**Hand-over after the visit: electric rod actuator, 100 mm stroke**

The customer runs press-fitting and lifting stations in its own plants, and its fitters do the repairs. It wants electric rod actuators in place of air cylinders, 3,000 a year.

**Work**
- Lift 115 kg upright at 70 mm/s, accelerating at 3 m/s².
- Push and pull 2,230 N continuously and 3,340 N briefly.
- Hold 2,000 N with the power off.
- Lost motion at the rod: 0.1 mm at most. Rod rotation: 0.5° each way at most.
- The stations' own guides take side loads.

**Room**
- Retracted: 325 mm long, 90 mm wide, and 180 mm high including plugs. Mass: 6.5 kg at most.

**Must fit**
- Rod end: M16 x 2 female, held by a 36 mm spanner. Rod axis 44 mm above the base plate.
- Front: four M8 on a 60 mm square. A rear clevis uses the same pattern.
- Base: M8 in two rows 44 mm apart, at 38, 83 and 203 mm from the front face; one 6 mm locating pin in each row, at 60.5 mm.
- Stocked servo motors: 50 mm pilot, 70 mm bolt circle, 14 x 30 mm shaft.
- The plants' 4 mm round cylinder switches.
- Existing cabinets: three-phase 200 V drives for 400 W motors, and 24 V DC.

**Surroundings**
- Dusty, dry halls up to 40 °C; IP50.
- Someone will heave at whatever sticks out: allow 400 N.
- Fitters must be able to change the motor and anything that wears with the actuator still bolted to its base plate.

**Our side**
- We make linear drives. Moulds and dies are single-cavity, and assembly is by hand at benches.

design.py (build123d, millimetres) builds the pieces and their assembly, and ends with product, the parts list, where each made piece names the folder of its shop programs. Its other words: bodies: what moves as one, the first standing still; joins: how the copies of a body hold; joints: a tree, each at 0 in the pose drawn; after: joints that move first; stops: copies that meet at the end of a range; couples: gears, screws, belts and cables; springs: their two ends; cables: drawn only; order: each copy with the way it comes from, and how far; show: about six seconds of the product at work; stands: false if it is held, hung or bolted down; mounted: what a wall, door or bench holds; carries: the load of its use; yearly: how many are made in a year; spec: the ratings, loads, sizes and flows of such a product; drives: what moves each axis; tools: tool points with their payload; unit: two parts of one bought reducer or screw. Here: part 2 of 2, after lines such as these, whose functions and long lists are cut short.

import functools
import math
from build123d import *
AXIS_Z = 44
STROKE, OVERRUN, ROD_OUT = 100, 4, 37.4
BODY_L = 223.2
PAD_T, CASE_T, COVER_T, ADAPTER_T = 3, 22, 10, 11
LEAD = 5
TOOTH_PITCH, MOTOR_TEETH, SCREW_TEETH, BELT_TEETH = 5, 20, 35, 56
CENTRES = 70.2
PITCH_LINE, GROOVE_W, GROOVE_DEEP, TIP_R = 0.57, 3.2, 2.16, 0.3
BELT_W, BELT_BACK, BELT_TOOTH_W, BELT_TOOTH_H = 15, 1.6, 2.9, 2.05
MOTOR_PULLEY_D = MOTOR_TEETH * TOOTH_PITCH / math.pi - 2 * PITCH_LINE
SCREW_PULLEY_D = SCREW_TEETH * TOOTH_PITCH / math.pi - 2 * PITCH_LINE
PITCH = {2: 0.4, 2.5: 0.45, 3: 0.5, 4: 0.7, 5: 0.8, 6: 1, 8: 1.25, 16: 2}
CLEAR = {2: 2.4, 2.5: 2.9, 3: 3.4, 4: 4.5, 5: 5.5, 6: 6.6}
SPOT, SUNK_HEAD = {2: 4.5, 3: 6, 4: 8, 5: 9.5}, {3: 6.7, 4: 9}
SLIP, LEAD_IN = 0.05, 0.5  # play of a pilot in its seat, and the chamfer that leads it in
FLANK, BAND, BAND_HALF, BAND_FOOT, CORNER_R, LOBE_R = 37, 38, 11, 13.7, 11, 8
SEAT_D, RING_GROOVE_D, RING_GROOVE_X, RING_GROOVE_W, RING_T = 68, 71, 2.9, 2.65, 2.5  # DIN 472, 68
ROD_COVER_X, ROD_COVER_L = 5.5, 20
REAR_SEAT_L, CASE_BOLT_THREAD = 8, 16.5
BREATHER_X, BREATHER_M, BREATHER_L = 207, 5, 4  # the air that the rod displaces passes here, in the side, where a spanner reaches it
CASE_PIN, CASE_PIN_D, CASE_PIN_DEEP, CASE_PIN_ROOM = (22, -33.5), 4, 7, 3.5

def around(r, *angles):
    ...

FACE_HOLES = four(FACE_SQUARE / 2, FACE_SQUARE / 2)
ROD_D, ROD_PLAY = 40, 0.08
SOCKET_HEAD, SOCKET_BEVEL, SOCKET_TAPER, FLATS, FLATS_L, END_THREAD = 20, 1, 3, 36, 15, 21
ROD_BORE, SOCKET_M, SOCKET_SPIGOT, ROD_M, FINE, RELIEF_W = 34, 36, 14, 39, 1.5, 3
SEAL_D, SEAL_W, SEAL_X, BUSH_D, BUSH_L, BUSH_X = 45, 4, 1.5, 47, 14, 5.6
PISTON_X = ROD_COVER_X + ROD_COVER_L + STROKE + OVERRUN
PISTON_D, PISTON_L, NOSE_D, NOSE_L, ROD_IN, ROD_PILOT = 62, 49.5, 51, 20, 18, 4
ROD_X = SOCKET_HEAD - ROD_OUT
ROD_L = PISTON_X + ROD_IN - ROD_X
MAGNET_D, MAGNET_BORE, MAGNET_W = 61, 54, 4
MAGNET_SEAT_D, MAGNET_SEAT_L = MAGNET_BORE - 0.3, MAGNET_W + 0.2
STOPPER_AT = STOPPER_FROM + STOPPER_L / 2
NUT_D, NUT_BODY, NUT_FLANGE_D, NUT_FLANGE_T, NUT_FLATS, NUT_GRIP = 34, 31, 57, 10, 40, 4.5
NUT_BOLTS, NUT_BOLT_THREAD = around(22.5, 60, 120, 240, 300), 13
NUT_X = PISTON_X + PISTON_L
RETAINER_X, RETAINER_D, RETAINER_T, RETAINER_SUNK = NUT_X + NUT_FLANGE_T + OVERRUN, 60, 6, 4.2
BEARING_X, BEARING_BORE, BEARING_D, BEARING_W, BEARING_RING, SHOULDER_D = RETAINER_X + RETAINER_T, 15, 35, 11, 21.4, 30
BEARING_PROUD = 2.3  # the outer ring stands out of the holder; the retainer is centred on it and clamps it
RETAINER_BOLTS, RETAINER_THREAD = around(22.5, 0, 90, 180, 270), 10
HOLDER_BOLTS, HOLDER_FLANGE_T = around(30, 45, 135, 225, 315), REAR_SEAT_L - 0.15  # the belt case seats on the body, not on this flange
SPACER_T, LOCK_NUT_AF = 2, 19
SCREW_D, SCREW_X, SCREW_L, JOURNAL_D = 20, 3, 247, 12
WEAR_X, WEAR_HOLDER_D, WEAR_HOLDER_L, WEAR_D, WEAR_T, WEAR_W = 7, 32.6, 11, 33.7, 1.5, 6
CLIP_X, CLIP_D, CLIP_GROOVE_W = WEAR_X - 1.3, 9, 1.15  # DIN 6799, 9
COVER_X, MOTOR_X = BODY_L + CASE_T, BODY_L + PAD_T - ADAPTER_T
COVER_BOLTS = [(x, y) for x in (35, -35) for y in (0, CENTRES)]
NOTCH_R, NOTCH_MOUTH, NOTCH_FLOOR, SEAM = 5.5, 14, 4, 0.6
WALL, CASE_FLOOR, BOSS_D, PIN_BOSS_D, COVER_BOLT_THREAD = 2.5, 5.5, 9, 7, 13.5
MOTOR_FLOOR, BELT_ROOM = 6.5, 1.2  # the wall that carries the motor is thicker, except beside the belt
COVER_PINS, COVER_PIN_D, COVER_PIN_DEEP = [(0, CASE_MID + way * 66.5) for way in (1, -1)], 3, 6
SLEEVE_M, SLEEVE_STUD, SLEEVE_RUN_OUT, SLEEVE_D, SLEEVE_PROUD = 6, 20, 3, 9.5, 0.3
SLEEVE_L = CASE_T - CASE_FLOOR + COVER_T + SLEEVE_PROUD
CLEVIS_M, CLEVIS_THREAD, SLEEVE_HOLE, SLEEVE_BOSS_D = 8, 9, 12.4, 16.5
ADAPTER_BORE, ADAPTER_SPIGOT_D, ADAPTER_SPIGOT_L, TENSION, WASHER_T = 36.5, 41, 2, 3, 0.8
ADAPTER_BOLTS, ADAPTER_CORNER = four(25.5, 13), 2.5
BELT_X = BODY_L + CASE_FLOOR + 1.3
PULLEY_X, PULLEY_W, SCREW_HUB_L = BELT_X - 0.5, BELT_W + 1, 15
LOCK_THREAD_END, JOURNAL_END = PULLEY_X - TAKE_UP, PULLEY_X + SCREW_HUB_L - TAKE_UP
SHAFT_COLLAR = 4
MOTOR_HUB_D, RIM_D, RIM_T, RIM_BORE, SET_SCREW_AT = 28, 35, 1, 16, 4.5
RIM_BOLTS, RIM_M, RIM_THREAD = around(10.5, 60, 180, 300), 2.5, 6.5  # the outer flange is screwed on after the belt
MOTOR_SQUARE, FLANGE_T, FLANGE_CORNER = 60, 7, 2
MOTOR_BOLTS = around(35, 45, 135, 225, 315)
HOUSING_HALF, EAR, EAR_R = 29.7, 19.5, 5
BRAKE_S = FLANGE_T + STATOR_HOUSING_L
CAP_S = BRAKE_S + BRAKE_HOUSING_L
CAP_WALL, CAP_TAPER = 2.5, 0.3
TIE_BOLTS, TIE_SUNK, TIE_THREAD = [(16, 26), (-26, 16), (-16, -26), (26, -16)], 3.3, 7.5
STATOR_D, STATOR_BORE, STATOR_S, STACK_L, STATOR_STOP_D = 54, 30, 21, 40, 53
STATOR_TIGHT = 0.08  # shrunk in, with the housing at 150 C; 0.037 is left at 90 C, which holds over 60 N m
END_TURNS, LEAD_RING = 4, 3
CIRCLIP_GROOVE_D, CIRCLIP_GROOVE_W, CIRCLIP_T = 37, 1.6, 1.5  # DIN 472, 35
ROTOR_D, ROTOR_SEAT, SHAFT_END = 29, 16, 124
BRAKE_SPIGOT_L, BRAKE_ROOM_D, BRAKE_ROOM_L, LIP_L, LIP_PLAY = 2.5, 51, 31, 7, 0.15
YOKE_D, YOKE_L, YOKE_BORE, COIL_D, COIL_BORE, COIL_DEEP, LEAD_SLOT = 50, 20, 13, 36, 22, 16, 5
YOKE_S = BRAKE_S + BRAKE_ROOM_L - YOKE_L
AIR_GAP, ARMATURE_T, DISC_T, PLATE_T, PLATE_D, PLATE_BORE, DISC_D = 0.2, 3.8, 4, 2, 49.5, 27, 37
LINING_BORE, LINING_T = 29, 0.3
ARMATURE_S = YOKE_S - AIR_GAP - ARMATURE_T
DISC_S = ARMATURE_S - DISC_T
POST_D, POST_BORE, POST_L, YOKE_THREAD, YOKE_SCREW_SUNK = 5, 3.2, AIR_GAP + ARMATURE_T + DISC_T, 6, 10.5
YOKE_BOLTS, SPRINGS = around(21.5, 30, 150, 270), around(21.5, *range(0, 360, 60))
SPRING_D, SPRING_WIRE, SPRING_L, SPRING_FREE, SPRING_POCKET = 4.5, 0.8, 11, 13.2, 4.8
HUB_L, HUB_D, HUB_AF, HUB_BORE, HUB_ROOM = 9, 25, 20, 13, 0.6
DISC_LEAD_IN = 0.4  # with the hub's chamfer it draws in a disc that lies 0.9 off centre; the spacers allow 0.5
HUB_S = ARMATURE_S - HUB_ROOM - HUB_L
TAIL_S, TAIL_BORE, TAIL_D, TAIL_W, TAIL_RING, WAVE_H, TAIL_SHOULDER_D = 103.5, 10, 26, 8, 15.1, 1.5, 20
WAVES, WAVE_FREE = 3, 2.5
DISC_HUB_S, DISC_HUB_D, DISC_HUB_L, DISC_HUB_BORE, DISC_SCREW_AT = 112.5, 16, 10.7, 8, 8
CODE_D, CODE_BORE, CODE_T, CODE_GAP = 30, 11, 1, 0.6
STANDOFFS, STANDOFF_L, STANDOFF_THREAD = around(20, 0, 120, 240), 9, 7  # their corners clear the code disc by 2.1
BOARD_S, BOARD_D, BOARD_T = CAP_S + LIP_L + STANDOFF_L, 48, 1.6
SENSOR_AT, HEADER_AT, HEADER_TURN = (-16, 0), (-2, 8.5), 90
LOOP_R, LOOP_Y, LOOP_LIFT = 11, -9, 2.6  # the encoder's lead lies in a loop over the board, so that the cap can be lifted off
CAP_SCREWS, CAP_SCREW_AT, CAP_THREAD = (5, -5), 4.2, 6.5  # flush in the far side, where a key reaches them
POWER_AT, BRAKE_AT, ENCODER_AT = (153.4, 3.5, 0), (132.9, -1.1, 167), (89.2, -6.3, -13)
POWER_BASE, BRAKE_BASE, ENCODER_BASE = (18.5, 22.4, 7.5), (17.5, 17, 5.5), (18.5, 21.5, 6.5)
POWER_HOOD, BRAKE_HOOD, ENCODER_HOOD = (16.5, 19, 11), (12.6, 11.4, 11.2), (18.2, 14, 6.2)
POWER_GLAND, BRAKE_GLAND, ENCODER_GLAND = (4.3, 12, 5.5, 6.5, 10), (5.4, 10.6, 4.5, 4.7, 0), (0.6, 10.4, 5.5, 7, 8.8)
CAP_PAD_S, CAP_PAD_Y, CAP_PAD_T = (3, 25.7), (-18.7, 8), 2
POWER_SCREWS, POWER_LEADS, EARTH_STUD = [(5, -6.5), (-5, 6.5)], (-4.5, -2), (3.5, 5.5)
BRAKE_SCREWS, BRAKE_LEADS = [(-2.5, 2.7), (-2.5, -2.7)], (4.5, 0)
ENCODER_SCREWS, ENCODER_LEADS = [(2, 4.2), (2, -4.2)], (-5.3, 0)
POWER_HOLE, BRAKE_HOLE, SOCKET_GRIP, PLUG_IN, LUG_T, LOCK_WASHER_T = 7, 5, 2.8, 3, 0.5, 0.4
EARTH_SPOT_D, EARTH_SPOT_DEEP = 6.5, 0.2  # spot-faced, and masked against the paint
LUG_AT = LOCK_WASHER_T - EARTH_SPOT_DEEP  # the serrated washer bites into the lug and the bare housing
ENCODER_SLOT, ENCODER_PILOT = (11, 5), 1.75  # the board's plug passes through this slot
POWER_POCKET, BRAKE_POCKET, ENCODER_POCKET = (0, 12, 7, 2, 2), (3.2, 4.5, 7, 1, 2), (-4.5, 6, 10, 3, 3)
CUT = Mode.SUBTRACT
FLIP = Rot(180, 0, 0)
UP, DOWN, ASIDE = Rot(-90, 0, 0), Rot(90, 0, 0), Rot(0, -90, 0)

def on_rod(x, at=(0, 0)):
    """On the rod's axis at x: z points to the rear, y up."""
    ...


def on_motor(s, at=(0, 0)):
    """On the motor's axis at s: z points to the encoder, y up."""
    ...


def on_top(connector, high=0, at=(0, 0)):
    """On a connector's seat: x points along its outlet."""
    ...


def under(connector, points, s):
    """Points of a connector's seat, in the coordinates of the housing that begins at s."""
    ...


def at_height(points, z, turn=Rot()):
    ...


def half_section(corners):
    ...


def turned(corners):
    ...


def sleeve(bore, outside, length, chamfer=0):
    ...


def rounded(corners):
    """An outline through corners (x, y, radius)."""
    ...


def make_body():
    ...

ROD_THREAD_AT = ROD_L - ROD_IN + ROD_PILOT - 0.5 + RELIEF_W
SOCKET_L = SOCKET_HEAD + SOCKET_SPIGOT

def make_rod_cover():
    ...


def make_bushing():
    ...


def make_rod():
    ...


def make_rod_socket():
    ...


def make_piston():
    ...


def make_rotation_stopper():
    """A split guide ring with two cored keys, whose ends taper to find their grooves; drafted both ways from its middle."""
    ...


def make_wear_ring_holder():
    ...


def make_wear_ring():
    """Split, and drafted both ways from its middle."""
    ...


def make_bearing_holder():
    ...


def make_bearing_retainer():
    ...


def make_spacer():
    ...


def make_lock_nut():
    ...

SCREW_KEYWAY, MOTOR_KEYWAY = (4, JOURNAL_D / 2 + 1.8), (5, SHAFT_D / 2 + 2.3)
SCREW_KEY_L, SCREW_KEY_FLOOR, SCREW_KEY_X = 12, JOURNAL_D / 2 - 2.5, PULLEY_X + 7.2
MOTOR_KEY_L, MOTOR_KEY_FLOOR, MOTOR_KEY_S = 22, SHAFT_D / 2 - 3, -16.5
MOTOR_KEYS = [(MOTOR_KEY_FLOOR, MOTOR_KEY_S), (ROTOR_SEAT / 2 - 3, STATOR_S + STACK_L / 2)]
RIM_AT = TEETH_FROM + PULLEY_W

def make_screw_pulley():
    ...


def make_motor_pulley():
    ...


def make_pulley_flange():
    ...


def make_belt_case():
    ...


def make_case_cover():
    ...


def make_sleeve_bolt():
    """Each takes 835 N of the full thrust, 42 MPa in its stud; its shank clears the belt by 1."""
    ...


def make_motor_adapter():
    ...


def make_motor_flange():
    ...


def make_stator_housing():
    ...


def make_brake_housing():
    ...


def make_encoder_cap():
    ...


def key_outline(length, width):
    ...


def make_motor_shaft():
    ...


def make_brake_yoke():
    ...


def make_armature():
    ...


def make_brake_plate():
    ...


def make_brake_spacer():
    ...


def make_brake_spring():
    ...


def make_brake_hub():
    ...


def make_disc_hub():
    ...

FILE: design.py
def make_encoder_board():
    with BuildPart() as board:
        with BuildSketch():
            Circle(BOARD_D / 2)
            with Locations(*STANDOFFS):
                Circle(3.2 / 2, mode=CUT)
        extrude(amount=BOARD_T)
    return board.part


# ---- Bought units

def make_ball_screw():
    """Rolled, right-handed, with finished ends; z counts from the body's front face."""
    groove_end, track, end = CLIP_X + CLIP_GROOVE_W, WEAR_X + WEAR_HOLDER_L, SCREW_X + SCREW_L
    journal = JOURNAL_D - 0.02
    with BuildPart() as screw:
        revolve(half_section([(0, SCREW_X), (journal, SCREW_X, 0.5), (journal, CLIP_X), (CLIP_D, CLIP_X), (CLIP_D, groove_end), (journal, groove_end),
                              (journal, track), (SCREW_D, track, 0.5), (SCREW_D, BEARING_X), (BEARING_BORE, BEARING_X),
                              (BEARING_BORE, LOCK_THREAD_END, 0.3), (journal, LOCK_THREAD_END), (journal, JOURNAL_END, 0.3), (10, JOURNAL_END),
                              (10, end, 0.5), (0, end)]), Axis.Z)
        extrude(Pos(SCREW_KEY_FLOOR, 0, SCREW_KEY_X) * Rot(0, 90, 0) * key_outline(SCREW_KEY_L, SCREW_KEYWAY[0]), JOURNAL_D, mode=CUT)
        with BuildLine(mode=Mode.PRIVATE) as turn:
            Helix(LEAD, LEAD, SCREW_D / 2 + 0.3)
        with BuildSketch(Plane.XZ, mode=Mode.PRIVATE) as ball:
            with Locations((SCREW_D / 2 + 0.3, 0)):
                Circle(1.7)
        groove = sweep(ball.sketch, turn.line, is_frenet=True, mode=Mode.PRIVATE)
        with Locations(*[Pos(0, 0, z) * Rot(0, 0, 90) for z in range(int(track) + 3, int(RETAINER_X) - 1, LEAD)]):
            add(groove, mode=CUT, clean=False)
    return screw.part


def make_ball_nut():
    with BuildPart() as nut:
        revolve(half_section([(SCREW_D + 0.1, -NUT_BODY), (NUT_D - 0.03, -NUT_BODY, 0.5), (NUT_D - 0.03, 0), (NUT_FLANGE_D, 0),
                              (NUT_FLANGE_D, NUT_FLANGE_T, 0.5), (SCREW_D + 0.1, NUT_FLANGE_T)]), Axis.Z)
        Box(NUT_FLATS, 2 * NUT_FLANGE_D, 4 * NUT_BODY, mode=Mode.INTERSECT)
        with Locations(*at_height(NUT_BOLTS, NUT_FLANGE_T)):
            CounterBoreHole(CLEAR[5] / 2, SPOT[5] / 2, NUT_FLANGE_T - NUT_GRIP, NUT_FLANGE_T)
    return nut.part


def belt_loop(out):
    """The line round both pulleys, so far outside their tips."""
    big, small = SCREW_PULLEY_D / 2 + out, MOTOR_PULLEY_D / 2 + out
    sine = (big - small) / CENTRES
    cosine = math.sqrt(1 - sine ** 2)
    with BuildSketch() as loop:
        with BuildLine():
            ThreePointArc((-big * cosine, big * sine), (0, -big), (big * cosine, big * sine))
            Line((big * cosine, big * sine), (small * cosine, CENTRES + small * sine))
            ThreePointArc((small * cosine, CENTRES + small * sine), (0, CENTRES + small), (-small * cosine, CENTRES + small * sine))
            Line((-small * cosine, CENTRES + small * sine), (-big * cosine, big * sine))
        make_face()
    return loop.sketch


def make_belt():
    cord = belt_loop(PITCH_LINE).wire()
    first = cord.param_at_point((0, -SCREW_PULLEY_D / 2 - PITCH_LINE))
    steps = [(first + k / BELT_TEETH) % 1 for k in range(BELT_TEETH)]
    with BuildPart() as belt:
        with BuildSketch():
            add(belt_loop(BELT_BACK + 2))
            add(belt_loop(0), mode=CUT)
            with Locations(*[Plane(cord @ t, x_dir=cord % t).location for t in steps]):
                SlotOverall(2 * (BELT_TOOTH_H + PITCH_LINE), BELT_TOOTH_W, rotation=90)
            add(belt_loop(BELT_BACK), mode=Mode.INTERSECT)
        extrude(amount=BELT_W)
    return belt.part


def circlip(groove_d, thickness, inside, off_centre, eye, lug):  # DIN 472, as fitted
    eyes = [(way * eye[0], -eye[1]) for way in (1, -1)]
    with BuildPart() as ring:
        with BuildSketch():
            Circle(groove_d / 2)
            with Locations((0, -off_centre)):
                Circle(inside / 2, mode=CUT)
            with Locations(*[(x, y - 2) for x, y in eyes]):
                SlotCenterToCenter(4, lug, rotation=90)
            Circle(groove_d / 2, mode=Mode.INTERSECT)
            with Locations(*eyes):
                Circle(1.3, mode=CUT)
            Rectangle(2 * eye[0] - lug + 0.2, groove_d, align=(Align.CENTER, Align.MAX), mode=CUT)
        extrude(amount=thickness)
    return ring.part


def make_retaining_ring():
    return circlip(RING_GROOVE_D, RING_T, inside=62.4, off_centre=1.2, eye=(6.2, 30), lug=6.4)


def make_bearing_circlip():
    return circlip(CIRCLIP_GROOVE_D, CIRCLIP_T, inside=31.6, off_centre=0.7, eye=(5.5, 14), lug=5)


def make_rod_seal():
    """Its lips point outward and wipe the rod; they are drawn into rod and cover, which squeeze them by 15%."""
    return turned([(ROD_D + 0.8, SEAL_W), (SEAL_D, SEAL_W), (SEAL_D + 0.3, 0), (SEAL_D - 1.6, 0), (SEAL_D - 2, SEAL_W - 1.6),
                   (ROD_D + 1.2, 0.3), (ROD_D - 0.7, 0.8)])


def make_stator():
    """Twelve teeth, each with its coil, and the ring that joins their ends."""
    with BuildPart() as stator:
        with BuildSketch():
            Circle((STATOR_D + STATOR_TIGHT) / 2)
            Circle(STATOR_BORE / 2, mode=CUT)
            with PolarLocations(STATOR_BORE / 2, 12, 15):
                Rectangle(16, 1, mode=CUT)
        extrude(amount=STACK_L)
        with BuildSketch(Plane.YZ.offset(STATOR_BORE / 2 + 1)):
            with Locations((0, STACK_L / 2)):
                SlotOverall(STACK_L + 2 * END_TURNS + 1, 7, rotation=90)
        winding = extrude(amount=8, mode=Mode.PRIVATE)
        with PolarLocations(0, 12):
            add(winding)
        add(Pos(0, 0, STACK_L + END_TURNS) * turned(sleeve(STATOR_BORE + 6, STATOR_D - 3, LEAD_RING)))
    return stator.part


def make_rotor():
    """Ten magnets on a laminated core."""
    with BuildPart() as rotor:
        with BuildSketch():
            Circle(ROTOR_D / 2)
            Circle(ROTOR_SEAT / 2, mode=CUT)
            Rectangle(MOTOR_KEYWAY[0], ROTOR_SEAT / 2 + 2.3, align=(Align.CENTER, Align.MIN), mode=CUT)
            with PolarLocations(ROTOR_D / 2, 10):
                Rectangle(5, 1, mode=CUT)
        extrude(amount=STACK_L)
    return rotor.part


def make_friction_disc():
    with BuildPart() as disc:
        with BuildSketch() as drive:
            Circle(HUB_D / 2 + 0.2)
            Rectangle(HUB_AF + 0.1, HUB_AF + 0.1, mode=Mode.INTERSECT)
        hole = extrude(amount=DISC_T, mode=Mode.PRIVATE)
        Cylinder(DISC_D / 2, DISC_T, align=(Align.CENTER, Align.CENTER, Align.MIN))
        add(hole, mode=CUT)
        with Locations((0, 0, 0), (0, 0, DISC_T)):
            Cylinder(LINING_BORE / 2, 2 * LINING_T, mode=CUT)
        web = disc.faces().filter_by(Plane.XY).sort_by(Axis.Z)[1:3]
        chamfer([edge for face in web for edge in face.inner_wires()[0].edges()], DISC_LEAD_IN)
    return disc.part


def make_wave_washer():
    """It preloads both motor bearings; as fitted, drawn a little into the tail bearing and its shoulder."""
    strip, press = 0.3, 0.15
    low, high = -press, WAVE_H - strip + press
    crest = [(-13, low), (-8, low), (-2, high), (2, high), (8, low), (13, low)]
    with BuildPart() as wave:
        with BuildSketch(Plane.XZ):
            Polygon(*crest, *[(x, z + strip) for x, z in crest[::-1]], align=None)
        extrude(amount=TAIL_D, both=True)
        with BuildSketch(Plane.XY.offset(-1)):
            Polygon((0, 0), *around(TAIL_D, 90 - 180 / WAVES, 90 + 180 / WAVES), align=None)
        extrude(amount=2 + WAVE_H, mode=Mode.INTERSECT)
    with BuildPart() as washer:
        with PolarLocations(0, WAVES):
            add(wave.part)
        add(Pos(0, 0, -1) * turned(sleeve(TAIL_SHOULDER_D + 0.5, TAIL_D - 0.3, 2 + WAVE_H)), mode=Mode.INTERSECT)
    return washer.part


def make_code_disc():
    """Glass; its tracks are a film of chrome."""
    return turned(sleeve(CODE_BORE, CODE_D, CODE_T))


def make_optical_sensor():
    """A fork that hangs under the board and reaches round the code disc's rim."""
    disc = DISC_HUB_S + DISC_HUB_L + CODE_T / 2 - BOARD_S
    with BuildPart() as sensor:
        Box(10, 11, 8, align=(Align.CENTER, Align.CENTER, Align.MAX))
        with Locations((4, 0, disc)):
            Box(10, 11, CODE_T + 2 * CODE_GAP, mode=CUT)
    return sensor.part


def make_board_header():
    with BuildPart() as header:
        Box(10, 4.3, 2.9, align=(Align.CENTER, Align.CENTER, Align.MIN))
        with Locations((0, 2.15, 1.5)):
            Box(8.6, 6, 1.9, mode=CUT)
    return header.part


def make_board_plug():
    with BuildPart() as plug:
        with Locations((0, 0.65, 1.5)):
            Box(8.62, 3, 1.92)
        with Locations((0, 3.15, 1.5)):
            Box(9, 2, 2.6)
    return plug.part


def plug_face(pocket, more=0):
    """The mating face of a connector, keyed by one cut corner."""
    x, length, width = pocket[:3]
    with BuildSketch() as face:
        with Locations((x, 0)):
            Rectangle(length + more, width + more)
        chamfer(face.vertices().group_by(Axis.X)[0].sort_by(Axis.Y)[0], 1.2)
    return face.sketch


def contacts(pocket):
    x, length, width, along, across = pocket
    with BuildSketch() as pins:
        with Locations((x, 0)), GridLocations(0.9 * length / along, width / across, along, across):
            Circle(0.5)
    return pins.sketch


def socket_of(base, pocket, screws):
    length, width, high = base
    with BuildPart() as socket:
        with BuildSketch():
            RectangleRounded(length, width, 1.5)
        extrude(amount=high)
        fillet(socket.edges().group_by(Axis.Z)[-1], 0.5)
        extrude(Pos(0, 0, high) * plug_face(pocket), -PLUG_IN, mode=CUT)
        extrude(Pos(0, 0, high - PLUG_IN) * contacts(pocket), PLUG_IN - 0.3)
        with Locations(*at_height(screws, high)):
            CounterBoreHole(CLEAR[2] / 2, SPOT[2] / 2, high - SOCKET_GRIP)
    return socket.part


def lead_bush(at, hole, length):
    """It lines the housing's hole for the leads, and locates the socket."""
    return Pos(*at, -length) * turned(sleeve(hole - 1.5, hole - 0.2, length))


def make_power_socket():
    length, width, high = POWER_BASE
    with BuildPart() as socket:
        add(socket_of((length - 1.2, width - 1.6, high), POWER_POCKET, POWER_SCREWS))
        with BuildSketch():
            RectangleRounded(length, width, 2)
            RectangleRounded(length - 2, width - 2, 1.5, mode=CUT)
        extrude(amount=3.5)
        with BuildSketch():  # room for the leads and the earth lug
            SlotCenterPoint(tuple((a + b) / 2 for a, b in zip(POWER_LEADS, EARTH_STUD)), EARTH_STUD, 6.6)
        extrude(amount=3.5, mode=CUT)
        add(lead_bush(POWER_LEADS, POWER_HOLE, 2.7))
    return socket.part


def make_brake_socket():
    with BuildPart() as socket:
        add(socket_of(BRAKE_BASE, BRAKE_POCKET, BRAKE_SCREWS))
        add(lead_bush(BRAKE_LEADS, BRAKE_HOLE, 4.4))
    return socket.part


def make_encoder_socket():
    with BuildPart() as socket:
        add(socket_of(ENCODER_BASE, ENCODER_POCKET, ENCODER_SCREWS))
        with BuildSketch(), Locations(ENCODER_LEADS):
            SlotOverall(*(size - 0.3 for size in ENCODER_SLOT), rotation=90)
            Circle(3.5 / 2, mode=CUT)
        extrude(amount=-CAP_WALL - CAP_PAD_T)
    return socket.part


def outlet(start, high, barrel, barrel_l, cable, collar):
    """A plug's cable gland along x, with the stub of its cable."""
    nose = barrel_l + 3.5
    if collar:
        tip = [(nose, collar / 2, 0.6), (barrel_l + 1.8, collar / 2, 0), (barrel_l + 0.8, barrel / 2, 0)]
    else:
        tip = [(nose, barrel / 2 - 2, 0), (barrel_l + 1, barrel / 2, 3)]
    with BuildPart() as gland:
        with BuildSketch(Plane.XZ), Locations((start, high)):
            add(rounded([(-2, 0, 0), (nose + 10, 0, 0), (nose + 10, cable / 2, 0), (nose, cable / 2, 0), *tip, (-2, barrel / 2, 0)]))
        revolve(axis=Axis((0, 0, high), (1, 0, 0)))
    return gland.part


def plug_of(hood, radius, gland, base, pocket, round_back=False):
    """A hood that is rounded along its top, its gland, and the nose that enters the socket."""
    with BuildPart() as plug:
        Box(*hood, align=(Align.CENTER, Align.CENTER, Align.MIN))
        back = plug.edges().filter_by(Axis.Z).group_by(Axis.X)[0] if round_back else []
        fillet([*plug.edges().group_by(Axis.Z)[-1].sort_by(Axis.X)[:-1], *back], radius)
        add(outlet(hood[0] / 2, *gland))
        Box(base[0] + 0.2, *base[1:], align=(Align.CENTER, Align.CENTER, Align.MAX), mode=CUT)
        extrude(plug_face(pocket, 0.02), -PLUG_IN)
        extrude(contacts(pocket), -PLUG_IN, mode=CUT)
    return plug.part


def make_power_plug():
    return plug_of(POWER_HOOD, 3, POWER_GLAND, POWER_BASE, POWER_POCKET)


def make_brake_plug():
    return plug_of(BRAKE_HOOD, 3.6, BRAKE_GLAND, BRAKE_BASE, BRAKE_POCKET, round_back=True)


def make_encoder_plug():
    return plug_of(ENCODER_HOOD, 3.5, ENCODER_GLAND, ENCODER_BASE, ENCODER_POCKET)


def make_earth_lug():
    with BuildPart() as lug:
        with BuildSketch():
            Circle(2.8)
            Rectangle(6, 2.6, align=(Align.MIN, Align.CENTER))
            Circle(1.6, mode=CUT)
        extrude(amount=LUG_T)
    return lug.part


# ---- Standard parts

def driven(corners, top, key, deep):
    """A screw with a hexagon socket."""
    with BuildPart() as screw:
        revolve(half_section(corners), Axis.Z)
        with BuildSketch(Plane.XY.offset(top)):
            RegularPolygon(key / 2, 6, major_radius=False)
        extrude(amount=-deep, mode=CUT)
    return screw.part


def shank(m, length):
    return [(0, -length), (m, -length, min(0.12 * m, 0.6))]


@functools.cache
def cap_screw(m, length):  # ISO 4762
    head, key = {2: (3.8, 1.5), 2.5: (4.5, 2), 3: (5.5, 2.5), 4: (7, 3), 5: (8.5, 4)}[m]
    return driven([*shank(m, length), (m, 0), (head, 0), (head, m, m / 10), (0, m)], m, key, 0.55 * m)


@functools.cache
def button_screw(length):  # ISO 7380, M3
    return driven([*shank(3, length), (3, 0), (5.7, 0), (5.7, 0.25), (5.2, 0.66), (4, 1.25), (2.5, 1.65), (0, 1.65)], 1.65, 2, 1)


@functools.cache
def sunk_screw(m, length):  # ISO 10642
    return driven([*shank(m, length), (m, (m - SUNK_HEAD[m]) / 2), (SUNK_HEAD[m], 0), (0, 0)], 0, (m + 1) / 2, 0.45 * m)


def set_screw(m, length):  # ISO 4026
    return driven([*shank(m, length), (m, 0), (0, 0)], 0, m / 2, 0.4 * length)


@functools.cache
def tapping_screw():  # 2.2 x 9.5
    return driven([(0, -9.5), (0.4, -9.5), (2.2, -7.7), (2.2, 0), (4.2, 0), (4.2, 1.8, 0.7), (0, 1.8)], 1.8, 1.5, 1)


def hexagon(af, high, corners):
    with BuildPart() as piece:
        with BuildSketch():
            RegularPolygon(af / 2, 6, major_radius=False)
        extrude(amount=high, both=True)
        revolve(half_section(corners), Axis.Z, mode=Mode.INTERSECT)
    return piece.part


@functools.cache
def make_standoff():
    return hexagon(5, STANDOFF_L, [*shank(3, 6), (3, 0), (6, 0), (6, STANDOFF_L), (3, STANDOFF_L), (3, STANDOFF_L - 6), (0, STANDOFF_L - 6)])


def make_breather():
    return hexagon(8, BREATHER_L, [*shank(BREATHER_M, BREATHER_L), (BREATHER_M, 0), (9.4, 0), (9.4, 2.5), (7.8, 3), (6, 3), (5, 3.5), (0, 3.5)])


def make_pulley_nut():  # ISO 4035, M10 x 1
    return hexagon(16, 5, [(10, 0), (15.8, 0), (18.6, 1), (18.6, 4), (15.8, 5), (10, 5)])


@functools.cache
def dowel(d, length):  # ISO 2338
    return turned([(0, 0), (d, 0, d / 10), (d, length, d / 10), (0, length)])


def parallel_key(length, width):  # DIN 6885 A
    with BuildPart() as key:
        extrude(key_outline(length, width), width)
    return key.part


def make_clip():  # DIN 6799, 9
    with BuildPart() as clip:
        with BuildSketch():
            Circle(18.5 / 2)
            Circle(CLIP_D / 2, mode=CUT)
            Rectangle(10, 7.6, align=(Align.MIN, Align.CENTER), mode=CUT)
        extrude(amount=1.1)
    return clip.part


if __name__ == "__main__":
    inner_ring, outer_ring = turned(sleeve(BEARING_BORE, BEARING_RING, BEARING_W)), turned(sleeve(BEARING_RING + 0.1, BEARING_D, BEARING_W, 0.3))
    sleeve_bolt, post, spring, washer = make_sleeve_bolt(), make_brake_spacer(), make_brake_spring(), turned(sleeve(4.3, 9, WASHER_T))
    floor_x, pulley_place = BODY_L + CASE_FLOOR, on_rod(MOTOR_X + SHAFT_COLLAR, (0, CENTRES)) * Rot(0, 0, 90)
    slots = [(x, y + CENTRES) for x, y in ADAPTER_BOLTS]
    assembly = Compound(children=[
        on_rod(0) * make_body(),  # Body-1
        on_rod(BREATHER_X, (BAND, 0)) * Rot(0, 90, 0) * make_breather(),  # Breather-1
        on_rod(ROD_COVER_X) * make_rod_cover(),  # Rod cover-1
        on_rod(ROD_COVER_X + SEAL_X) * make_rod_seal(),  # Rod seal-1
        on_rod(ROD_COVER_X + BUSH_X) * make_bushing(),  # Bushing-1
        on_rod(ROD_COVER_X - RING_T - 0.05) * make_retaining_ring(),  # Retaining ring-1
        on_rod(ROD_X) * make_rod(),  # Rod-1
        on_rod(-ROD_OUT) * make_rod_socket(),  # Rod socket-1
        on_rod(PISTON_X) * make_piston(),  # Piston-1
        on_rod(PISTON_X + STOPPER_AT) * make_rotation_stopper(),  # Rotation stopper-1
        on_rod(NUT_X - MAGNET_SEAT_L) * turned(sleeve(MAGNET_BORE, MAGNET_D, MAGNET_W)),  # Magnet-1
        on_rod(NUT_X) * make_ball_nut(),  # Ball nut-1
        *[on_rod(NUT_X + NUT_GRIP, p) * cap_screw(5, 16) for p in NUT_BOLTS],  # Nut screw
        on_rod(0) * make_ball_screw(),  # Ball screw-1
        on_rod(WEAR_X) * make_wear_ring_holder(),  # Wear ring holder-1
        on_rod(WEAR_X + (WEAR_HOLDER_L - WEAR_W) / 2) * make_wear_ring(),  # Wear ring-1
        on_rod(CLIP_X + SLIP) * Rot(0, 0, -90) * make_clip(),  # Tip clip-1
        on_rod(BEARING_X + BEARING_PROUD) * make_bearing_holder(),  # Bearing holder-1
        *[on_rod(BEARING_X + k * BEARING_W) * outer_ring for k in (0, 1)],  # Screw bearing outer
        *[on_rod(BEARING_X + k * BEARING_W) * inner_ring for k in (0, 1)],  # Screw bearing inner
        on_rod(RETAINER_X) * make_bearing_retainer(),  # Bearing retainer-1
        *[on_rod(RETAINER_X + RETAINER_SUNK, p) * FLIP * cap_screw(4, 12) for p in RETAINER_BOLTS],  # Retainer screw
        on_rod(BEARING_X + 2 * BEARING_W) * make_spacer(),  # Spacer-1
        on_rod(BEARING_X + 2 * BEARING_W + SPACER_T) * make_lock_nut(),  # Lock nut-1
        on_rod(BODY_L - CASE_PIN_DEEP, CASE_PIN) * dowel(CASE_PIN_D, 10),  # Parallel pin-1
        on_rod(BODY_L) * make_belt_case(),  # Belt case-1
        *[on_rod(floor_x, p) * sleeve_bolt for p in FACE_HOLES],  # Sleeve bolt
        *[on_rod(floor_x, p) * sunk_screw(4, 12) for p in HOLDER_BOLTS],  # Holder screw
        on_rod(SCREW_KEY_X, (SCREW_KEY_FLOOR, 0)) * Rot(0, 90, 0) * parallel_key(SCREW_KEY_L, SCREW_KEYWAY[0]),  # Screw key-1
        on_rod(PULLEY_X) * make_screw_pulley(),  # Screw pulley-1
        on_rod(PULLEY_X + SCREW_HUB_L) * make_pulley_nut(),  # Pulley nut-1
        on_rod(BELT_X) * make_belt(),  # Belt-1
        pulley_place * make_motor_pulley(),  # Motor pulley-1
        pulley_place * Pos(0, 0, RIM_AT) * make_pulley_flange(),  # Pulley flange-1
        *[pulley_place * Pos(*p, RIM_AT + RIM_T) * cap_screw(RIM_M, 6) for p in RIM_BOLTS],  # Flange screw
        *[on_motor(s, (0, floor)) * UP * Rot(0, 0, 90) * parallel_key(MOTOR_KEY_L, MOTOR_KEYWAY[0]) for floor, s in MOTOR_KEYS],  # Motor key
        on_motor(-SHAFT_COLLAR - SET_SCREW_AT, (0, MOTOR_HUB_D / 2)) * UP * set_screw(4, 5),  # Pulley set screw-1
        *[on_rod(COVER_X - COVER_PIN_DEEP, p) * dowel(COVER_PIN_D, 10) for p in COVER_PINS],  # Cover pin
        on_rod(COVER_X) * make_case_cover(),  # Case cover-1
        *[on_rod(COVER_X + NOTCH_FLOOR, p) * cap_screw(5, 16) for p in COVER_BOLTS],  # Cover screw
        on_rod(MOTOR_X, (0, CENTRES)) * make_motor_adapter(),  # Motor adapter-1
        *[on_rod(BODY_L + MOTOR_FLOOR, p) * washer for p in slots],  # Adapter washer
        *[on_rod(BODY_L + MOTOR_FLOOR + WASHER_T, p) * cap_screw(4, 12) for p in slots],  # Adapter screw
        on_motor(0) * make_motor_flange(),  # Motor flange-1
        *[on_motor(FLANGE_T, p) * cap_screw(5, 16) for p in MOTOR_BOLTS],  # Motor screw
        on_motor(FLANGE_T) * make_stator_housing(),  # Stator housing-1
        on_motor(BRAKE_S) * make_brake_housing(),  # Brake housing-1
        *[on_motor(TIE_SUNK, p) * FLIP * cap_screw(3, 75) for p in TIE_BOLTS],  # Tie screw
        on_motor(STATOR_S) * make_stator(),  # Stator-1
        on_motor(STATOR_S) * make_rotor(),  # Rotor-1
        on_motor(0) * make_motor_shaft(),  # Motor shaft-1
        on_motor(0) * outer_ring,  # Drive bearing outer-1
        on_motor(0) * inner_ring,  # Drive bearing inner-1
        on_motor(BEARING_W + SLIP) * make_bearing_circlip(),  # Bearing circlip-1
        on_motor(TAIL_S) * turned(sleeve(TAIL_RING + 0.1, TAIL_D, TAIL_W, 0.3)),  # Tail bearing outer-1
        on_motor(TAIL_S) * turned(sleeve(TAIL_BORE, TAIL_RING, TAIL_W)),  # Tail bearing inner-1
        on_motor(TAIL_S + TAIL_W) * make_wave_washer(),  # Wave washer-1
        on_motor(YOKE_S) * make_brake_yoke(),  # Brake yoke-1
        on_motor(YOKE_S + 0.5) * turned(sleeve(COIL_BORE + 0.2, COIL_D - 0.2, COIL_DEEP - 0.5)),  # Brake coil-1
        *[on_motor(YOKE_S - AIR_GAP, p) * spring for p in SPRINGS],  # Brake spring
        on_motor(ARMATURE_S) * make_armature(),  # Armature-1
        on_motor(DISC_S) * make_friction_disc(),  # Friction disc-1
        on_motor(HUB_S) * make_brake_hub(),  # Brake hub-1
        *[on_motor(DISC_S, p) * post for p in YOKE_BOLTS],  # Brake spacer
        on_motor(DISC_S - PLATE_T) * make_brake_plate(),  # Brake plate-1
        *[on_motor(DISC_S - PLATE_T, p) * FLIP * cap_screw(3, 14) for p in YOKE_BOLTS],  # Plate screw
        *[on_motor(CAP_S + LIP_L - YOKE_SCREW_SUNK, p) * cap_screw(3, 10) for p in YOKE_BOLTS],  # Yoke screw
        on_motor(DISC_HUB_S) * make_disc_hub(),  # Disc hub-1
        on_motor(DISC_HUB_S + DISC_SCREW_AT, (0, DISC_HUB_D / 2 - 0.01)) * UP * set_screw(3, 4),  # Disc set screw-1
        on_motor(DISC_HUB_S + DISC_HUB_L) * make_code_disc(),  # Code disc-1
        *[on_motor(CAP_S + LIP_L, p) * make_standoff() for p in STANDOFFS],  # Standoff
        on_motor(BOARD_S) * make_encoder_board(),  # Encoder board-1
        on_motor(BOARD_S, SENSOR_AT) * make_optical_sensor(),  # Optical sensor-1
        on_motor(BOARD_S + BOARD_T, HEADER_AT) * Rot(0, 0, HEADER_TURN) * make_board_header(),  # Board header-1
        on_motor(BOARD_S + BOARD_T, HEADER_AT) * Rot(0, 0, HEADER_TURN) * make_board_plug(),  # Board plug-1
        *[on_motor(BOARD_S + BOARD_T, p) * button_screw(6) for p in STANDOFFS],  # Board screw
        on_motor(CAP_S) * make_encoder_cap(),  # Encoder cap-1
        *[on_motor(CAP_S + CAP_SCREW_AT, (-HOUSING_HALF, y)) * ASIDE * sunk_screw(3, 8) for y in CAP_SCREWS],  # Cap screw
        on_top(POWER_AT, -EARTH_SPOT_DEEP, EARTH_STUD) * turned(sleeve(3.2, 6, LOCK_WASHER_T)),  # Earth washer-1
        on_top(POWER_AT, LUG_AT, EARTH_STUD) * Rot(0, 0, 225) * make_earth_lug(),  # Earth lug-1
        on_top(POWER_AT, LUG_AT + LUG_T, EARTH_STUD) * button_screw(4),  # Earth screw-1
        on_top(POWER_AT) * make_power_socket(),  # Power socket-1
        on_top(POWER_AT, POWER_BASE[2]) * make_power_plug(),  # Power plug-1
        on_top(BRAKE_AT) * make_brake_socket(),  # Brake socket-1
        on_top(BRAKE_AT, BRAKE_BASE[2]) * make_brake_plug(),  # Brake plug-1
        on_top(ENCODER_AT) * make_encoder_socket(),  # Encoder socket-1
        on_top(ENCODER_AT, ENCODER_BASE[2]) * make_encoder_plug(),  # Encoder plug-1
        *[on_top(POWER_AT, SOCKET_GRIP, p) * cap_screw(2, 5) for p in POWER_SCREWS],  # Power socket screw
        *[on_top(BRAKE_AT, SOCKET_GRIP, p) * cap_screw(2, 6) for p in BRAKE_SCREWS],  # Brake socket screw
        *[on_top(ENCODER_AT, SOCKET_GRIP, p) * tapping_screw() for p in ENCODER_SCREWS],  # Encoder socket screw
    ])


def copies(name, count):
    return [f"{name}-{k + 1}" for k in range(count)]


def made(name, material, finish, **more):
    return {name: {"folder": name.lower().replace(" ", "_"), "material": material, "finish": finish, **more}}


def bought(name, material, finish, grams, **more):
    return {"bought": name, "material": material, "finish": finish, "grams": grams, **more}


def thread(male, d, pitch, start, end, at=(0, 0)):
    return {"male": male, "d": d, "pitch": pitch, "from": [*at, start], "to": [*at, end]}


def put(names, way=None, travel=40):
    step = {"put": [names] if isinstance(names, str) else names}
    return {**step, "from": way, "travel": travel} if way else step


def wire(d, colour, *places):
    """It runs through each place along that place's x."""
    return {"d": d, "finish": f"{colour} rubber", "through": [["frame", list(p.position), list(p.x_axis.direction)] for p in places]}

def encoder_lead():
    (x, top, s), (plug_x, plug_y) = under(ENCODER_AT, [ENCODER_LEADS], 0)[0], HEADER_AT
    way = [(x, top, 0, -90), (x, BOARD_D / 2, 0, -90), (x, plug_y, 1, -90), (x, LOOP_Y, 1, -90), (x - LOOP_R, LOOP_Y - LOOP_R, 1, 180),
           (x - 2 * LOOP_R, LOOP_Y, 1, 90), (x - 2 * LOOP_R, plug_y - LOOP_R, 0.8, 90), (plug_x - 4.15, plug_y, 0, 0)]
    return [on_motor(s + lift * LOOP_LIFT, (u, v)) * Rot(0, 0, heading) for u, v, lift, heading in way]


FRONT, REAR, ABOVE, FAR = [-1, 0, 0], [1, 0, 0], [0, 0, 1], [0, 1, 0]
BAR, PROFILE, DIE_CAST = "aluminium 6061-T6", "aluminium 6063-T6", "aluminium A380"
FREE_CUTTING, STAINLESS, ACETAL, C45 = "free-cutting steel 11SMnPb30", "stainless steel 303", "acetal (POM)", "steel C45"
BALL_SCREW = "ball screw 20 x 5, rolled, C7, axial play 0.02 at most, with flanged nut and finished ends"
SERVO = "frameless AC servo motor 200 V 400 W, 1.27 N m, 2.7 A, 12 slots, 10 poles"
THRUST_BEARING = "angular contact ball bearing 7202 B-2RS, 15 x 35 x 11, sealed and greased for life, for paired mounting"
NEWTONS_A_NEWTON_METRE = SCREW_TEETH / MOTOR_TEETH * 2000 * math.pi / LEAD * 0.8
LEAD_RING_TOP, COIL_TOP = (STATOR_D - 3) / 2 - HOUSING_HALF, COIL_D / 2 - 0.1
BRAKE_LEADS_S = under(BRAKE_AT, [BRAKE_LEADS], 0)[0][2]

product = {
    "name": "Electric rod actuator, frame 63, 100 mm stroke, parallel servo motor with brake",
    "yearly": 3000,
    "pieces": {
        **made("Body", PROFILE, "anodised aluminium", threads=[thread(False, SLEEVE_M, PITCH[SLEEVE_M], BODY_L, BODY_L - CASE_BOLT_THREAD, p) for p in FACE_HOLES]),
        **made("Rod cover", BAR, "anodised aluminium"),
        **made("Bushing", "phosphor bronze", "bronze"),
        **made("Rod", "stainless steel 304", "chrome", threads=[thread(False, SOCKET_M, FINE, 0, SOCKET_SPIGOT), thread(True, ROD_M, FINE, ROD_THREAD_AT, ROD_L)]),
        **made("Rod socket", FREE_CUTTING, "nickel", threads=[thread(True, SOCKET_M, FINE, SOCKET_HEAD + RELIEF_W, SOCKET_L), thread(False, 16, 2, 0, END_THREAD)]),
        **made("Piston", BAR, "aluminium", threads=[thread(False, ROD_M, FINE, ROD_PILOT, ROD_IN - RELIEF_W)]),
        **made("Rotation stopper", ACETAL, "white plastic"),
        **made("Wear ring holder", STAINLESS, "stainless steel"),
        **made("Wear ring", ACETAL, "white plastic", flexible=True),
        **made("Bearing holder", BAR, "aluminium"),
        **made("Bearing retainer", BAR, "aluminium"),
        **made("Spacer", STAINLESS, "stainless steel"),
        **made("Lock nut", "alloy steel 42CrMo4", "blackened steel"),
        **made("Screw pulley", BAR, "anodised aluminium"),
        **made("Motor pulley", BAR, "anodised aluminium"),
        **made("Pulley flange", "aluminium 5052-H32", "aluminium"),
        **made("Belt case", DIE_CAST, "black paint"),
        **made("Case cover", DIE_CAST, "black paint"),
        **made("Sleeve bolt", "bolt steel 23MnB4", "blackened steel", threads=[
            thread(True, SLEEVE_M, PITCH[SLEEVE_M], -SLEEVE_RUN_OUT, -SLEEVE_STUD), thread(False, CLEVIS_M, PITCH[CLEVIS_M], SLEEVE_L, SLEEVE_L - CLEVIS_THREAD)]),
        **made("Motor adapter", BAR, "black paint"),
        **made("Motor flange", BAR, "black paint"),
        **made("Stator housing", PROFILE, "black paint"),
        **made("Brake housing", PROFILE, "black paint"),
        **made("Encoder cap", "PBT-GF30 V0", "black plastic"),
        **made("Motor shaft", C45, "steel"),
        **made("Brake yoke", FREE_CUTTING, "zinc steel"),
        **made("Armature", "mild steel S235", "zinc steel"),
        **made("Brake plate", "mild steel S235", "zinc steel"),
        **made("Brake spacer", STAINLESS, "stainless steel"),
        **made("Brake spring", "spring steel", "steel"),
        **made("Brake hub", "alloy steel 42CrMo4", "blackened steel"),
        **made("Disc hub", BAR, "aluminium"),
        **made("Encoder board", "FR4", "green"),
        "Ball screw": bought(BALL_SCREW, "steel", "steel", 480, threads=[
            thread(True, BEARING_BORE, 1, BEARING_X + 2 * BEARING_W, LOCK_THREAD_END), thread(True, 10, 1, JOURNAL_END, SCREW_X + SCREW_L)]),
        "Ball nut": bought(BALL_SCREW, "steel", "steel", 250),
        "Screw bearing outer": bought(THRUST_BEARING, "steel", "steel", 30),
        "Screw bearing inner": bought(THRUST_BEARING, "steel", "steel", 15),
        "Drive bearing outer": {"bought": "BEARING 6202"},
        "Drive bearing inner": {"bought": "BEARING 6202"},
        "Tail bearing outer": {"bought": "BEARING 6000"},
        "Tail bearing inner": {"bought": "BEARING 6000"},
        "Wave washer": bought(f"wave washer for a 26 bearing seat, 25.7 x 20.5 x 0.3, {WAVES} waves, {WAVE_FREE} high when free, 50 N at {WAVE_H}",
                              "spring steel", "blackened steel", 0.5, flexible=True),
        "Rod seal": bought("rod lip seal 40 x 45 x 4, NBR", "rubber NBR", "black rubber", 1.3),
        "Breather": bought("sintered bronze breather M5, flat, 8 across flats", "brass C360", "brass", 1.5, threads=[
            thread(True, BREATHER_M, PITCH[BREATHER_M], 0, -BREATHER_L)]),
        "Retaining ring": bought("internal circlip DIN 472 68 x 2.5, phosphated", "spring steel", "steel", 18, flexible=True),
        "Bearing circlip": bought("internal circlip DIN 472 35 x 1.5, phosphated", "spring steel", "steel", 3.5, flexible=True),
        "Magnet": bought("bonded ferrite ring magnet 61 x 54 x 4", "ferrite", "dark grey plastic", 9),
        "Belt": bought("toothed belt HTD 280-5M-15, glass cords", "rubber CR", "black rubber", 16),
        "Stator": bought(SERVO, "steel", "copper", 560),
        "Rotor": bought(SERVO, "steel", "nickel", 130),
        "Brake coil": bought("potted brake coil 24 V DC 8 W", "copper", "copper", 55),
        "Friction disc": bought("brake friction disc 37 x 4, linings 37 x 29, chamfered square drive 20", "phenolic laminate", "brown plastic", 5),
        "Code disc": bought("chrome-on-glass code disc 30 x 11 x 1, nonius tracks of 1024, 1023 and 992 lines", "glass", "clear", 1.5),
        "Optical sensor": bought("optical encoder fork sensor 5 V, 17-bit single-turn angle, BiSS-C, to 110 C", "PPS-GF40", "black plastic", 1),
        "Board header": bought("JST SH header SM08B-SRSS-TB, 8 pins", "PA6", "white plastic", 0.2),
        "Board plug": bought("JST SH plug SHR-08V-S, 8 pins, keyed", "PA6", "white plastic", 0.1),
        "Power socket": bought("servo power socket, U V W and earth, 250 V 10 A", "PBT-GF30 V0", "black plastic", 4),
        "Power plug": bought("angled servo power plug, U V W and earth, 250 V 10 A", "PBT-GF30 V0", "black plastic", 8),
        "Brake socket": bought("servo brake socket, 2 pins, 24 V DC 1 A", "PBT-GF30 V0", "black plastic", 3),
        "Brake plug": bought("angled servo brake plug, 2 pins, 24 V DC 1 A", "PBT-GF30 V0", "black plastic", 4),
        "Encoder socket": bought("servo encoder socket, 9 pins, 5 V", "PBT-GF30 V0", "black plastic", 4),
        "Encoder plug": bought("angled servo encoder plug, 9 pins, shielded, 5 V", "PBT-GF30 V0", "black plastic", 6),
        "Earth lug": bought("earth ring terminal M3", "copper", "tin", 0.12),
        "Earth washer": bought("serrated lock washer DIN 6798 A 3.2", "spring steel", "zinc steel", 0.06),
        "Standoff": bought("hexagon standoff M3 x 9, male and female", "brass C360", "brass", 1.8, threads=[
            thread(True, 3, 0.5, 0, -6), thread(False, 3, 0.5, STANDOFF_L, STANDOFF_L - 6)]),
        "Screw key": bought("parallel key DIN 6885 A 4 x 4 x 12", C45, "steel", 1.4),
        "Motor key": bought("parallel key DIN 6885 A 5 x 5 x 22", C45, "steel", 4),
        "Tip clip": {"bought": "DIN6799 9"},
        "Pulley nut": {"bought": "ISO4035 M10x1"},
        "Parallel pin": {"bought": "ISO2338 4x10"},
        "Cover pin": {"bought": "ISO2338 3x10"},
        "Nut screw": {"bought": "ISO4762 M5x16"},
        "Cover screw": {"bought": "ISO4762 M5x16", "finish": "nickel"},
        "Motor screw": {"bought": "ISO4762 M5x16", "finish": "nickel"},
        "Retainer screw": {"bought": "ISO4762 M4x12"},
        "Adapter screw": {"bought": "ISO4762 M4x12"},
        "Adapter washer": {"bought": "ISO7089 M4"},
        "Flange screw": {"bought": "ISO4762 M2.5x6"},
        "Holder screw": {"bought": "ISO10642 M4x12"},
        "Tie screw": {"bought": "ISO4762 M3x75"},
        "Plate screw": {"bought": "ISO4762 M3x14"},
        "Yoke screw": {"bought": "ISO4762 M3x10"},
        "Board screw": {"bought": "ISO7380 M3x6"},
        "Cap screw": {"bought": "ISO10642 M3x8", "finish": "blackened steel"},
        "Earth screw": {"bought": "ISO7380 M3x4"},
        "Power socket screw": {"bought": "ISO4762 M2x5"},
        "Brake socket screw": {"bought": "ISO4762 M2x6"},
        "Encoder socket screw": {"bought": "TAPPING 2.2x9.5"},
        "Pulley set screw": {"bought": "ISO4026 M4x5"},
        "Disc set screw": {"bought": "ISO4026 M3x4"},
    },
    # The friction disc also slides a little on its hub, and the wear ring floats in its groove
    "bodies": {
        "frame": ["Body-1"],
        "rod": ["Rod-1", "Rod socket-1", "Piston-1", "Magnet-1", "Ball nut-1", "Rotation stopper-1", *copies("Nut screw", 4)],
        "screw": ["Ball screw-1", "Wear ring holder-1", "Wear ring-1", "Tip clip-1", *copies("Screw bearing inner", 2), "Spacer-1", "Lock nut-1",
                  "Screw key-1", "Screw pulley-1", "Pulley nut-1"],
        "rotor": ["Motor shaft-1", "Rotor-1", "Drive bearing inner-1", "Tail bearing inner-1", "Brake hub-1", "Friction disc-1", "Disc hub-1",
                  "Disc set screw-1", "Code disc-1", *copies("Motor key", 2), "Motor pulley-1", "Pulley flange-1", *copies("Flange screw", 3), "Pulley set screw-1"],
        "armature": ["Armature-1"],
    },
    "joins": [
        ["Bushing-1", "Rod cover-1", "press"],
        # The pins are m6 in H7, and captive between two blind holes
        ["Parallel pin-1", "Body-1", "press"], *[[pin, "Belt case-1", "press"] for pin in copies("Cover pin", 2)],
        # Thread locker; the other screws in metal, except the earth screw, take it too and are not listed
        ["Rod socket-1", "Rod-1", "glue"], ["Rod-1", "Piston-1", "glue"], ["Lock nut-1", "Ball screw-1", "glue"], ["Pulley nut-1", "Ball screw-1", "glue"],
        ["Pulley set screw-1", "Motor pulley-1", "glue"], ["Disc set screw-1", "Disc hub-1", "glue"],
        ["Rotor-1", "Motor shaft-1", "glue"], ["Brake coil-1", "Brake yoke-1", "glue"], ["Code disc-1", "Disc hub-1", "glue"],
        ["Stator-1", "Stator housing-1", "press"],
        *[[name, "Motor shaft-1", "press"] for name in ("Brake hub-1", "Drive bearing inner-1", "Tail bearing inner-1")],
        ["Optical sensor-1", "Encoder board-1", "solder"], ["Board header-1", "Encoder board-1", "solder"],
        ["Board plug-1", "Board header-1", "press"],
        # Each plug is pushed in and then held by its own lock, which is not drawn
        *[[f"{name} plug-1", f"{name} socket-1", "press"] for name in ("Power", "Brake", "Encoder")],
    ],
    "joints": [
        {"name": "stroke", "type": "slide", "on": "frame", "moves": "rod", "at": [0, 0, AXIS_Z], "axis": FRONT,
         "range": [-OVERRUN, STROKE + OVERRUN], "after": {"brake": AIR_GAP}},
        {"name": "screw", "type": "hinge", "on": "frame", "moves": "screw", "at": [BEARING_X + BEARING_W, 0, AXIS_Z], "axis": REAR},
        {"name": "rotor", "type": "hinge", "on": "frame", "moves": "rotor", "at": [MOTOR_X, 0, AXIS_Z + CENTRES], "axis": REAR},
        {"name": "brake", "type": "slide", "on": "frame", "moves": "armature", "at": list(on_motor(ARMATURE_S).position), "axis": FRONT, "range": [0, AIR_GAP]},
    ],
    "stops": [
        {"joint": "stroke", "at": -OVERRUN, "between": ["Ball nut-1", "Bearing retainer-1"]},
        {"joint": "stroke", "at": STROKE + OVERRUN, "between": ["Piston-1", "Rod cover-1"]},
        {"joint": "brake", "at": 0, "between": ["Armature-1", "Friction disc-1"]},
        {"joint": "brake", "at": AIR_GAP, "between": ["Armature-1", "Brake yoke-1"]},
    ],
    "couples": [
        {"follows": "screw", "drive": "stroke", "ratio": 360 / LEAD, "between": ["Ball screw-1", "Ball nut-1"], "unit": True},
        {"follows": "rotor", "drive": "screw", "ratio": SCREW_TEETH / MOTOR_TEETH, "between": ["Motor pulley-1", "Screw pulley-1"], "belt": "Belt-1"},
    ],
    "springs": [{"copy": name, "from": ["frame", list(on_motor(YOKE_S - AIR_GAP + SPRING_L, p).position)],
                 "to": ["armature", list(on_motor(YOKE_S - AIR_GAP, p).position)]} for name, p in zip(copies("Brake spring", 6), SPRINGS)],
    # 1.27 N m rated; the driver limits the motor to 1.9 N m. Lifting 115 kg at 3 m/s2 takes 1.2 N m.
    "drives": [{"joint": "stroke", "by": ["Stator-1", "Rotor-1"], "rated": round(1.27 * NEWTONS_A_NEWTON_METRE, -1),
                "peak": round(1.9 * NEWTONS_A_NEWTON_METRE, -1), "speed": 70, "brake": True}],
    # Rated upright; lying level it moves 200 kg, whose weight an outside guide carries
    "tools": [{"on": "Rod socket-1", "at": [-ROD_OUT, 0, AXIS_Z], "payload_kg": 115}],
    # Rails, all from the servo driver's cabinet, which is left out:
    #   200 V three-phase, 2.7 A rated and 4 A at full thrust: inverter -> power plug -> U, V, W to the stator, earth to the lug on a bare spot of its housing
    #   24 V DC, 0.33 A: brake supply, relay and surge suppressor -> brake plug -> two leads to the brake coil
    #   5 V DC, 0.15 A: encoder input -> encoder plug -> eight cores (5 V, 0 V, clock and data as RS-422 pairs, thermistor pair) to the encoder board
    # At switch-on the driver reads the rotor's angle at standstill, and has torque before it opens the brake. Turns are counted only under power,
    # so the rod is homed, at creep speed and a limited torque.
    # The cabinet holds the breaker, the fuses of both DC rails and the motor's overload trip.
    # Its stop circuit opens the inverter's contactor and the brake relay; the springs then apply the brake.
    "cables": [
        *[wire(1.6, colour, *[on_top(POWER_AT, high, POWER_LEADS) * Pos(*p) * Rot(0, 90, 0) for high in (3.5, LEAD_RING_TOP)])
          for colour, p in zip(("red", "white", "black"), around(1.1, 0, 120, 240))],
        wire(1.6, "green", *[on_top(POWER_AT, high, EARTH_STUD) * Pos(*around(4.8, 225)[0]) * Rot(0, 90, 0) for high in (3.5, LUG_AT + LUG_T)]),
        *[wire(1.1, colour, *[on_motor(BRAKE_LEADS_S, (x, y)) * Rot(0, 0, -90) for y in (HOUSING_HALF, COIL_TOP)])
          for colour, x in (("yellow", 0.6), ("blue", -0.6))],
        wire(3, "grey", *encoder_lead()),
    ],
    "order": [
        {"group": "piston", "steps": [put("Piston-1"), put("Rotation stopper-1", REAR), put("Magnet-1", REAR)]},
        {"group": "support", "steps": [
            put("Bearing holder-1"), *[put([f"Screw bearing outer-{k}", f"Screw bearing inner-{k}"], FRONT) for k in (2, 1)],
            put("Bearing retainer-1", FRONT), put(copies("Retainer screw", 4), FRONT)]},
        {"group": "steady", "steps": [put("Wear ring holder-1"), put("Wear ring-1", FRONT)]},
        {"group": "spindle", "steps": [
            put(["Ball screw-1", "Ball nut-1"]), put("@piston", FRONT, 190), put(copies("Nut screw", 4), REAR, 100), put("@support", REAR, 70),
            put("Spacer-1", REAR), put("Lock nut-1", REAR), put("Screw key-1", FAR), put("@steady", FRONT), put("Tip clip-1", ABOVE, 50),
            put("Rod-1", FRONT, 160)]},
        {"group": "gland", "steps": [put("Rod cover-1"), put("Rod seal-1", REAR), put("Bushing-1", REAR)]},
        {"group": "brake", "steps": [
            put("Brake yoke-1"), put("Brake coil-1", REAR), put(copies("Brake spring", 6), REAR), put("Armature-1", REAR),
            put(copies("Brake spacer", 3), REAR), put("Friction disc-1", REAR), put("Brake plate-1", REAR), put(copies("Plate screw", 3), REAR)]},
        {"group": "flange", "steps": [put("Motor flange-1"), put(["Drive bearing outer-1", "Drive bearing inner-1"], FRONT), put("Bearing circlip-1", FRONT)]},
        # The brake slides onto its hub in the open, released by 24 V so that its disc centres itself; only then is the tail bearing pressed on
        {"group": "shaft", "steps": [
            put("Motor shaft-1"), put("Motor key-2", ABOVE), put("Rotor-1", FRONT, 120), put("Brake hub-1", FRONT, 60), put("@brake", FRONT, 60),
            put(["Tail bearing outer-1", "Tail bearing inner-1"], FRONT)]},
        {"group": "stator", "steps": [put("Stator housing-1"), put("Stator-1", FRONT, 70)]},
        {"group": "disc", "steps": [put("Disc hub-1"), put("Code disc-1", FRONT)]},
        {"group": "board", "steps": [put("Encoder board-1"), put("Optical sensor-1", REAR), put("Board header-1", FRONT)]},
        {"group": "cap", "steps": [put("Encoder cap-1"), put("Encoder socket-1", ABOVE), put(copies("Encoder socket screw", 2), ABOVE)]},
        *[{"group": f"tensioner {k}", "steps": [put(f"Adapter screw-{k}"), put(f"Adapter washer-{k}", FRONT)]} for k in (1, 2, 3, 4)],
        {"group": "motor", "steps": [
            put("Brake housing-1"), put("Wave washer-1", REAR, 60), put("@shaft", REAR, 60), put(copies("Yoke screw", 3), FRONT),
            # The shaft's end stands on an anvil while the drive bearing is pressed on
            put("@stator", REAR, 110), put("@flange", REAR, 50), put(copies("Tie screw", 4), REAR, 120),
            put(copies("Standoff", 3), FRONT), put("@disc", FRONT), put("Disc set screw-1", ABOVE), put("@board", FAR, 60),
            put(copies("Board screw", 3), FRONT), put("Board plug-1", FAR), put("@cap", FRONT), put(copies("Cap screw", 2), FAR),
            put("Earth washer-1", ABOVE), put("Earth lug-1", ABOVE), put("Earth screw-1", ABOVE), put(["Power socket-1", "Brake socket-1"], ABOVE),
            put([name for kind in ("Power", "Brake") for name in copies(f"{kind} socket screw", 2)], ABOVE),
            put("Motor key-1", ABOVE), put("Motor pulley-1", REAR), put("Pulley set screw-1", ABOVE),
            put("Motor adapter-1", REAR, 50), put(copies("Motor screw", 4), FRONT, 160)]},
        put("Body-1"), put("Breather-1", FAR), put("Parallel pin-1", REAR), put("@spindle", REAR, 260), put("@gland", FRONT, 60), put("Retaining ring-1", FRONT),
        put("Rod socket-1", FRONT), put("Belt case-1", REAR), put(copies("Sleeve bolt", 4), REAR, 50), put(copies("Holder screw", 4), REAR),
        put(copies("Cover pin", 2), REAR), put("Screw pulley-1", REAR), put("Pulley nut-1", REAR), put("@motor", FRONT, 50),
        # With the motor low in its slots the belt slides straight onto both pulleys; the motor is then drawn up and its screws are tightened
        *[put(f"@tensioner {k}", REAR) for k in (1, 2, 3, 4)], put("Belt-1", REAR), put("Pulley flange-1", REAR), put(copies("Flange screw", 3), REAR),
        put("Case cover-1", REAR), put(copies("Cover screw", 4), REAR), put(["Power plug-1", "Brake plug-1", "Encoder plug-1"], ABOVE),
    ],
    "show": [
        {"move": {"brake": AIR_GAP}, "seconds": 0.3}, {"move": {"stroke": 80}, "seconds": 1.8}, {"move": {"stroke": STROKE}, "seconds": 1.3},
        {"move": {"stroke": 0}, "seconds": 2.3}, {"move": {"brake": 0}, "seconds": 0.3},
    ],
    "carries": [{"on": ["Rod socket-1"], "newtons": 3340, "way": REAR}],
    "stands": False,
    "mounted": ["Body-1"],
    "spec": {
        # Dust-protected only: the housing has no gaskets, and the body breathes through a sintered filter as the rod moves
        "size": [293, 81.5, None], "grams": 5800, "volts": 200, "watts": 400, "ip": 50,
        "mates": [["Rod socket-1", "M16"], ["Body-1", "holes 60"], ["Case cover-1", "holes 60"], ["Motor adapter-1", "PCD 70"]],
        # Full thrust each way, a quarter of it on each bolt of the rear clevis, and a hand that heaves at the motor's end
        "loads": [*[{"on": "Rod socket-1", "newtons": 3340, "way": way, "at": [-ROD_OUT, 0, AXIS_Z]} for way in (REAR, FRONT)],
                  {"on": "Sleeve bolt-1", "newtons": 835, "way": REAR, "at": list(on_rod(COVER_X + COVER_T, FACE_HOLES[0]).position)},
                  {"on": "Brake housing-1", "newtons": 400, "way": ABOVE, "at": list(on_motor(CAP_S).position)}],
    },
}
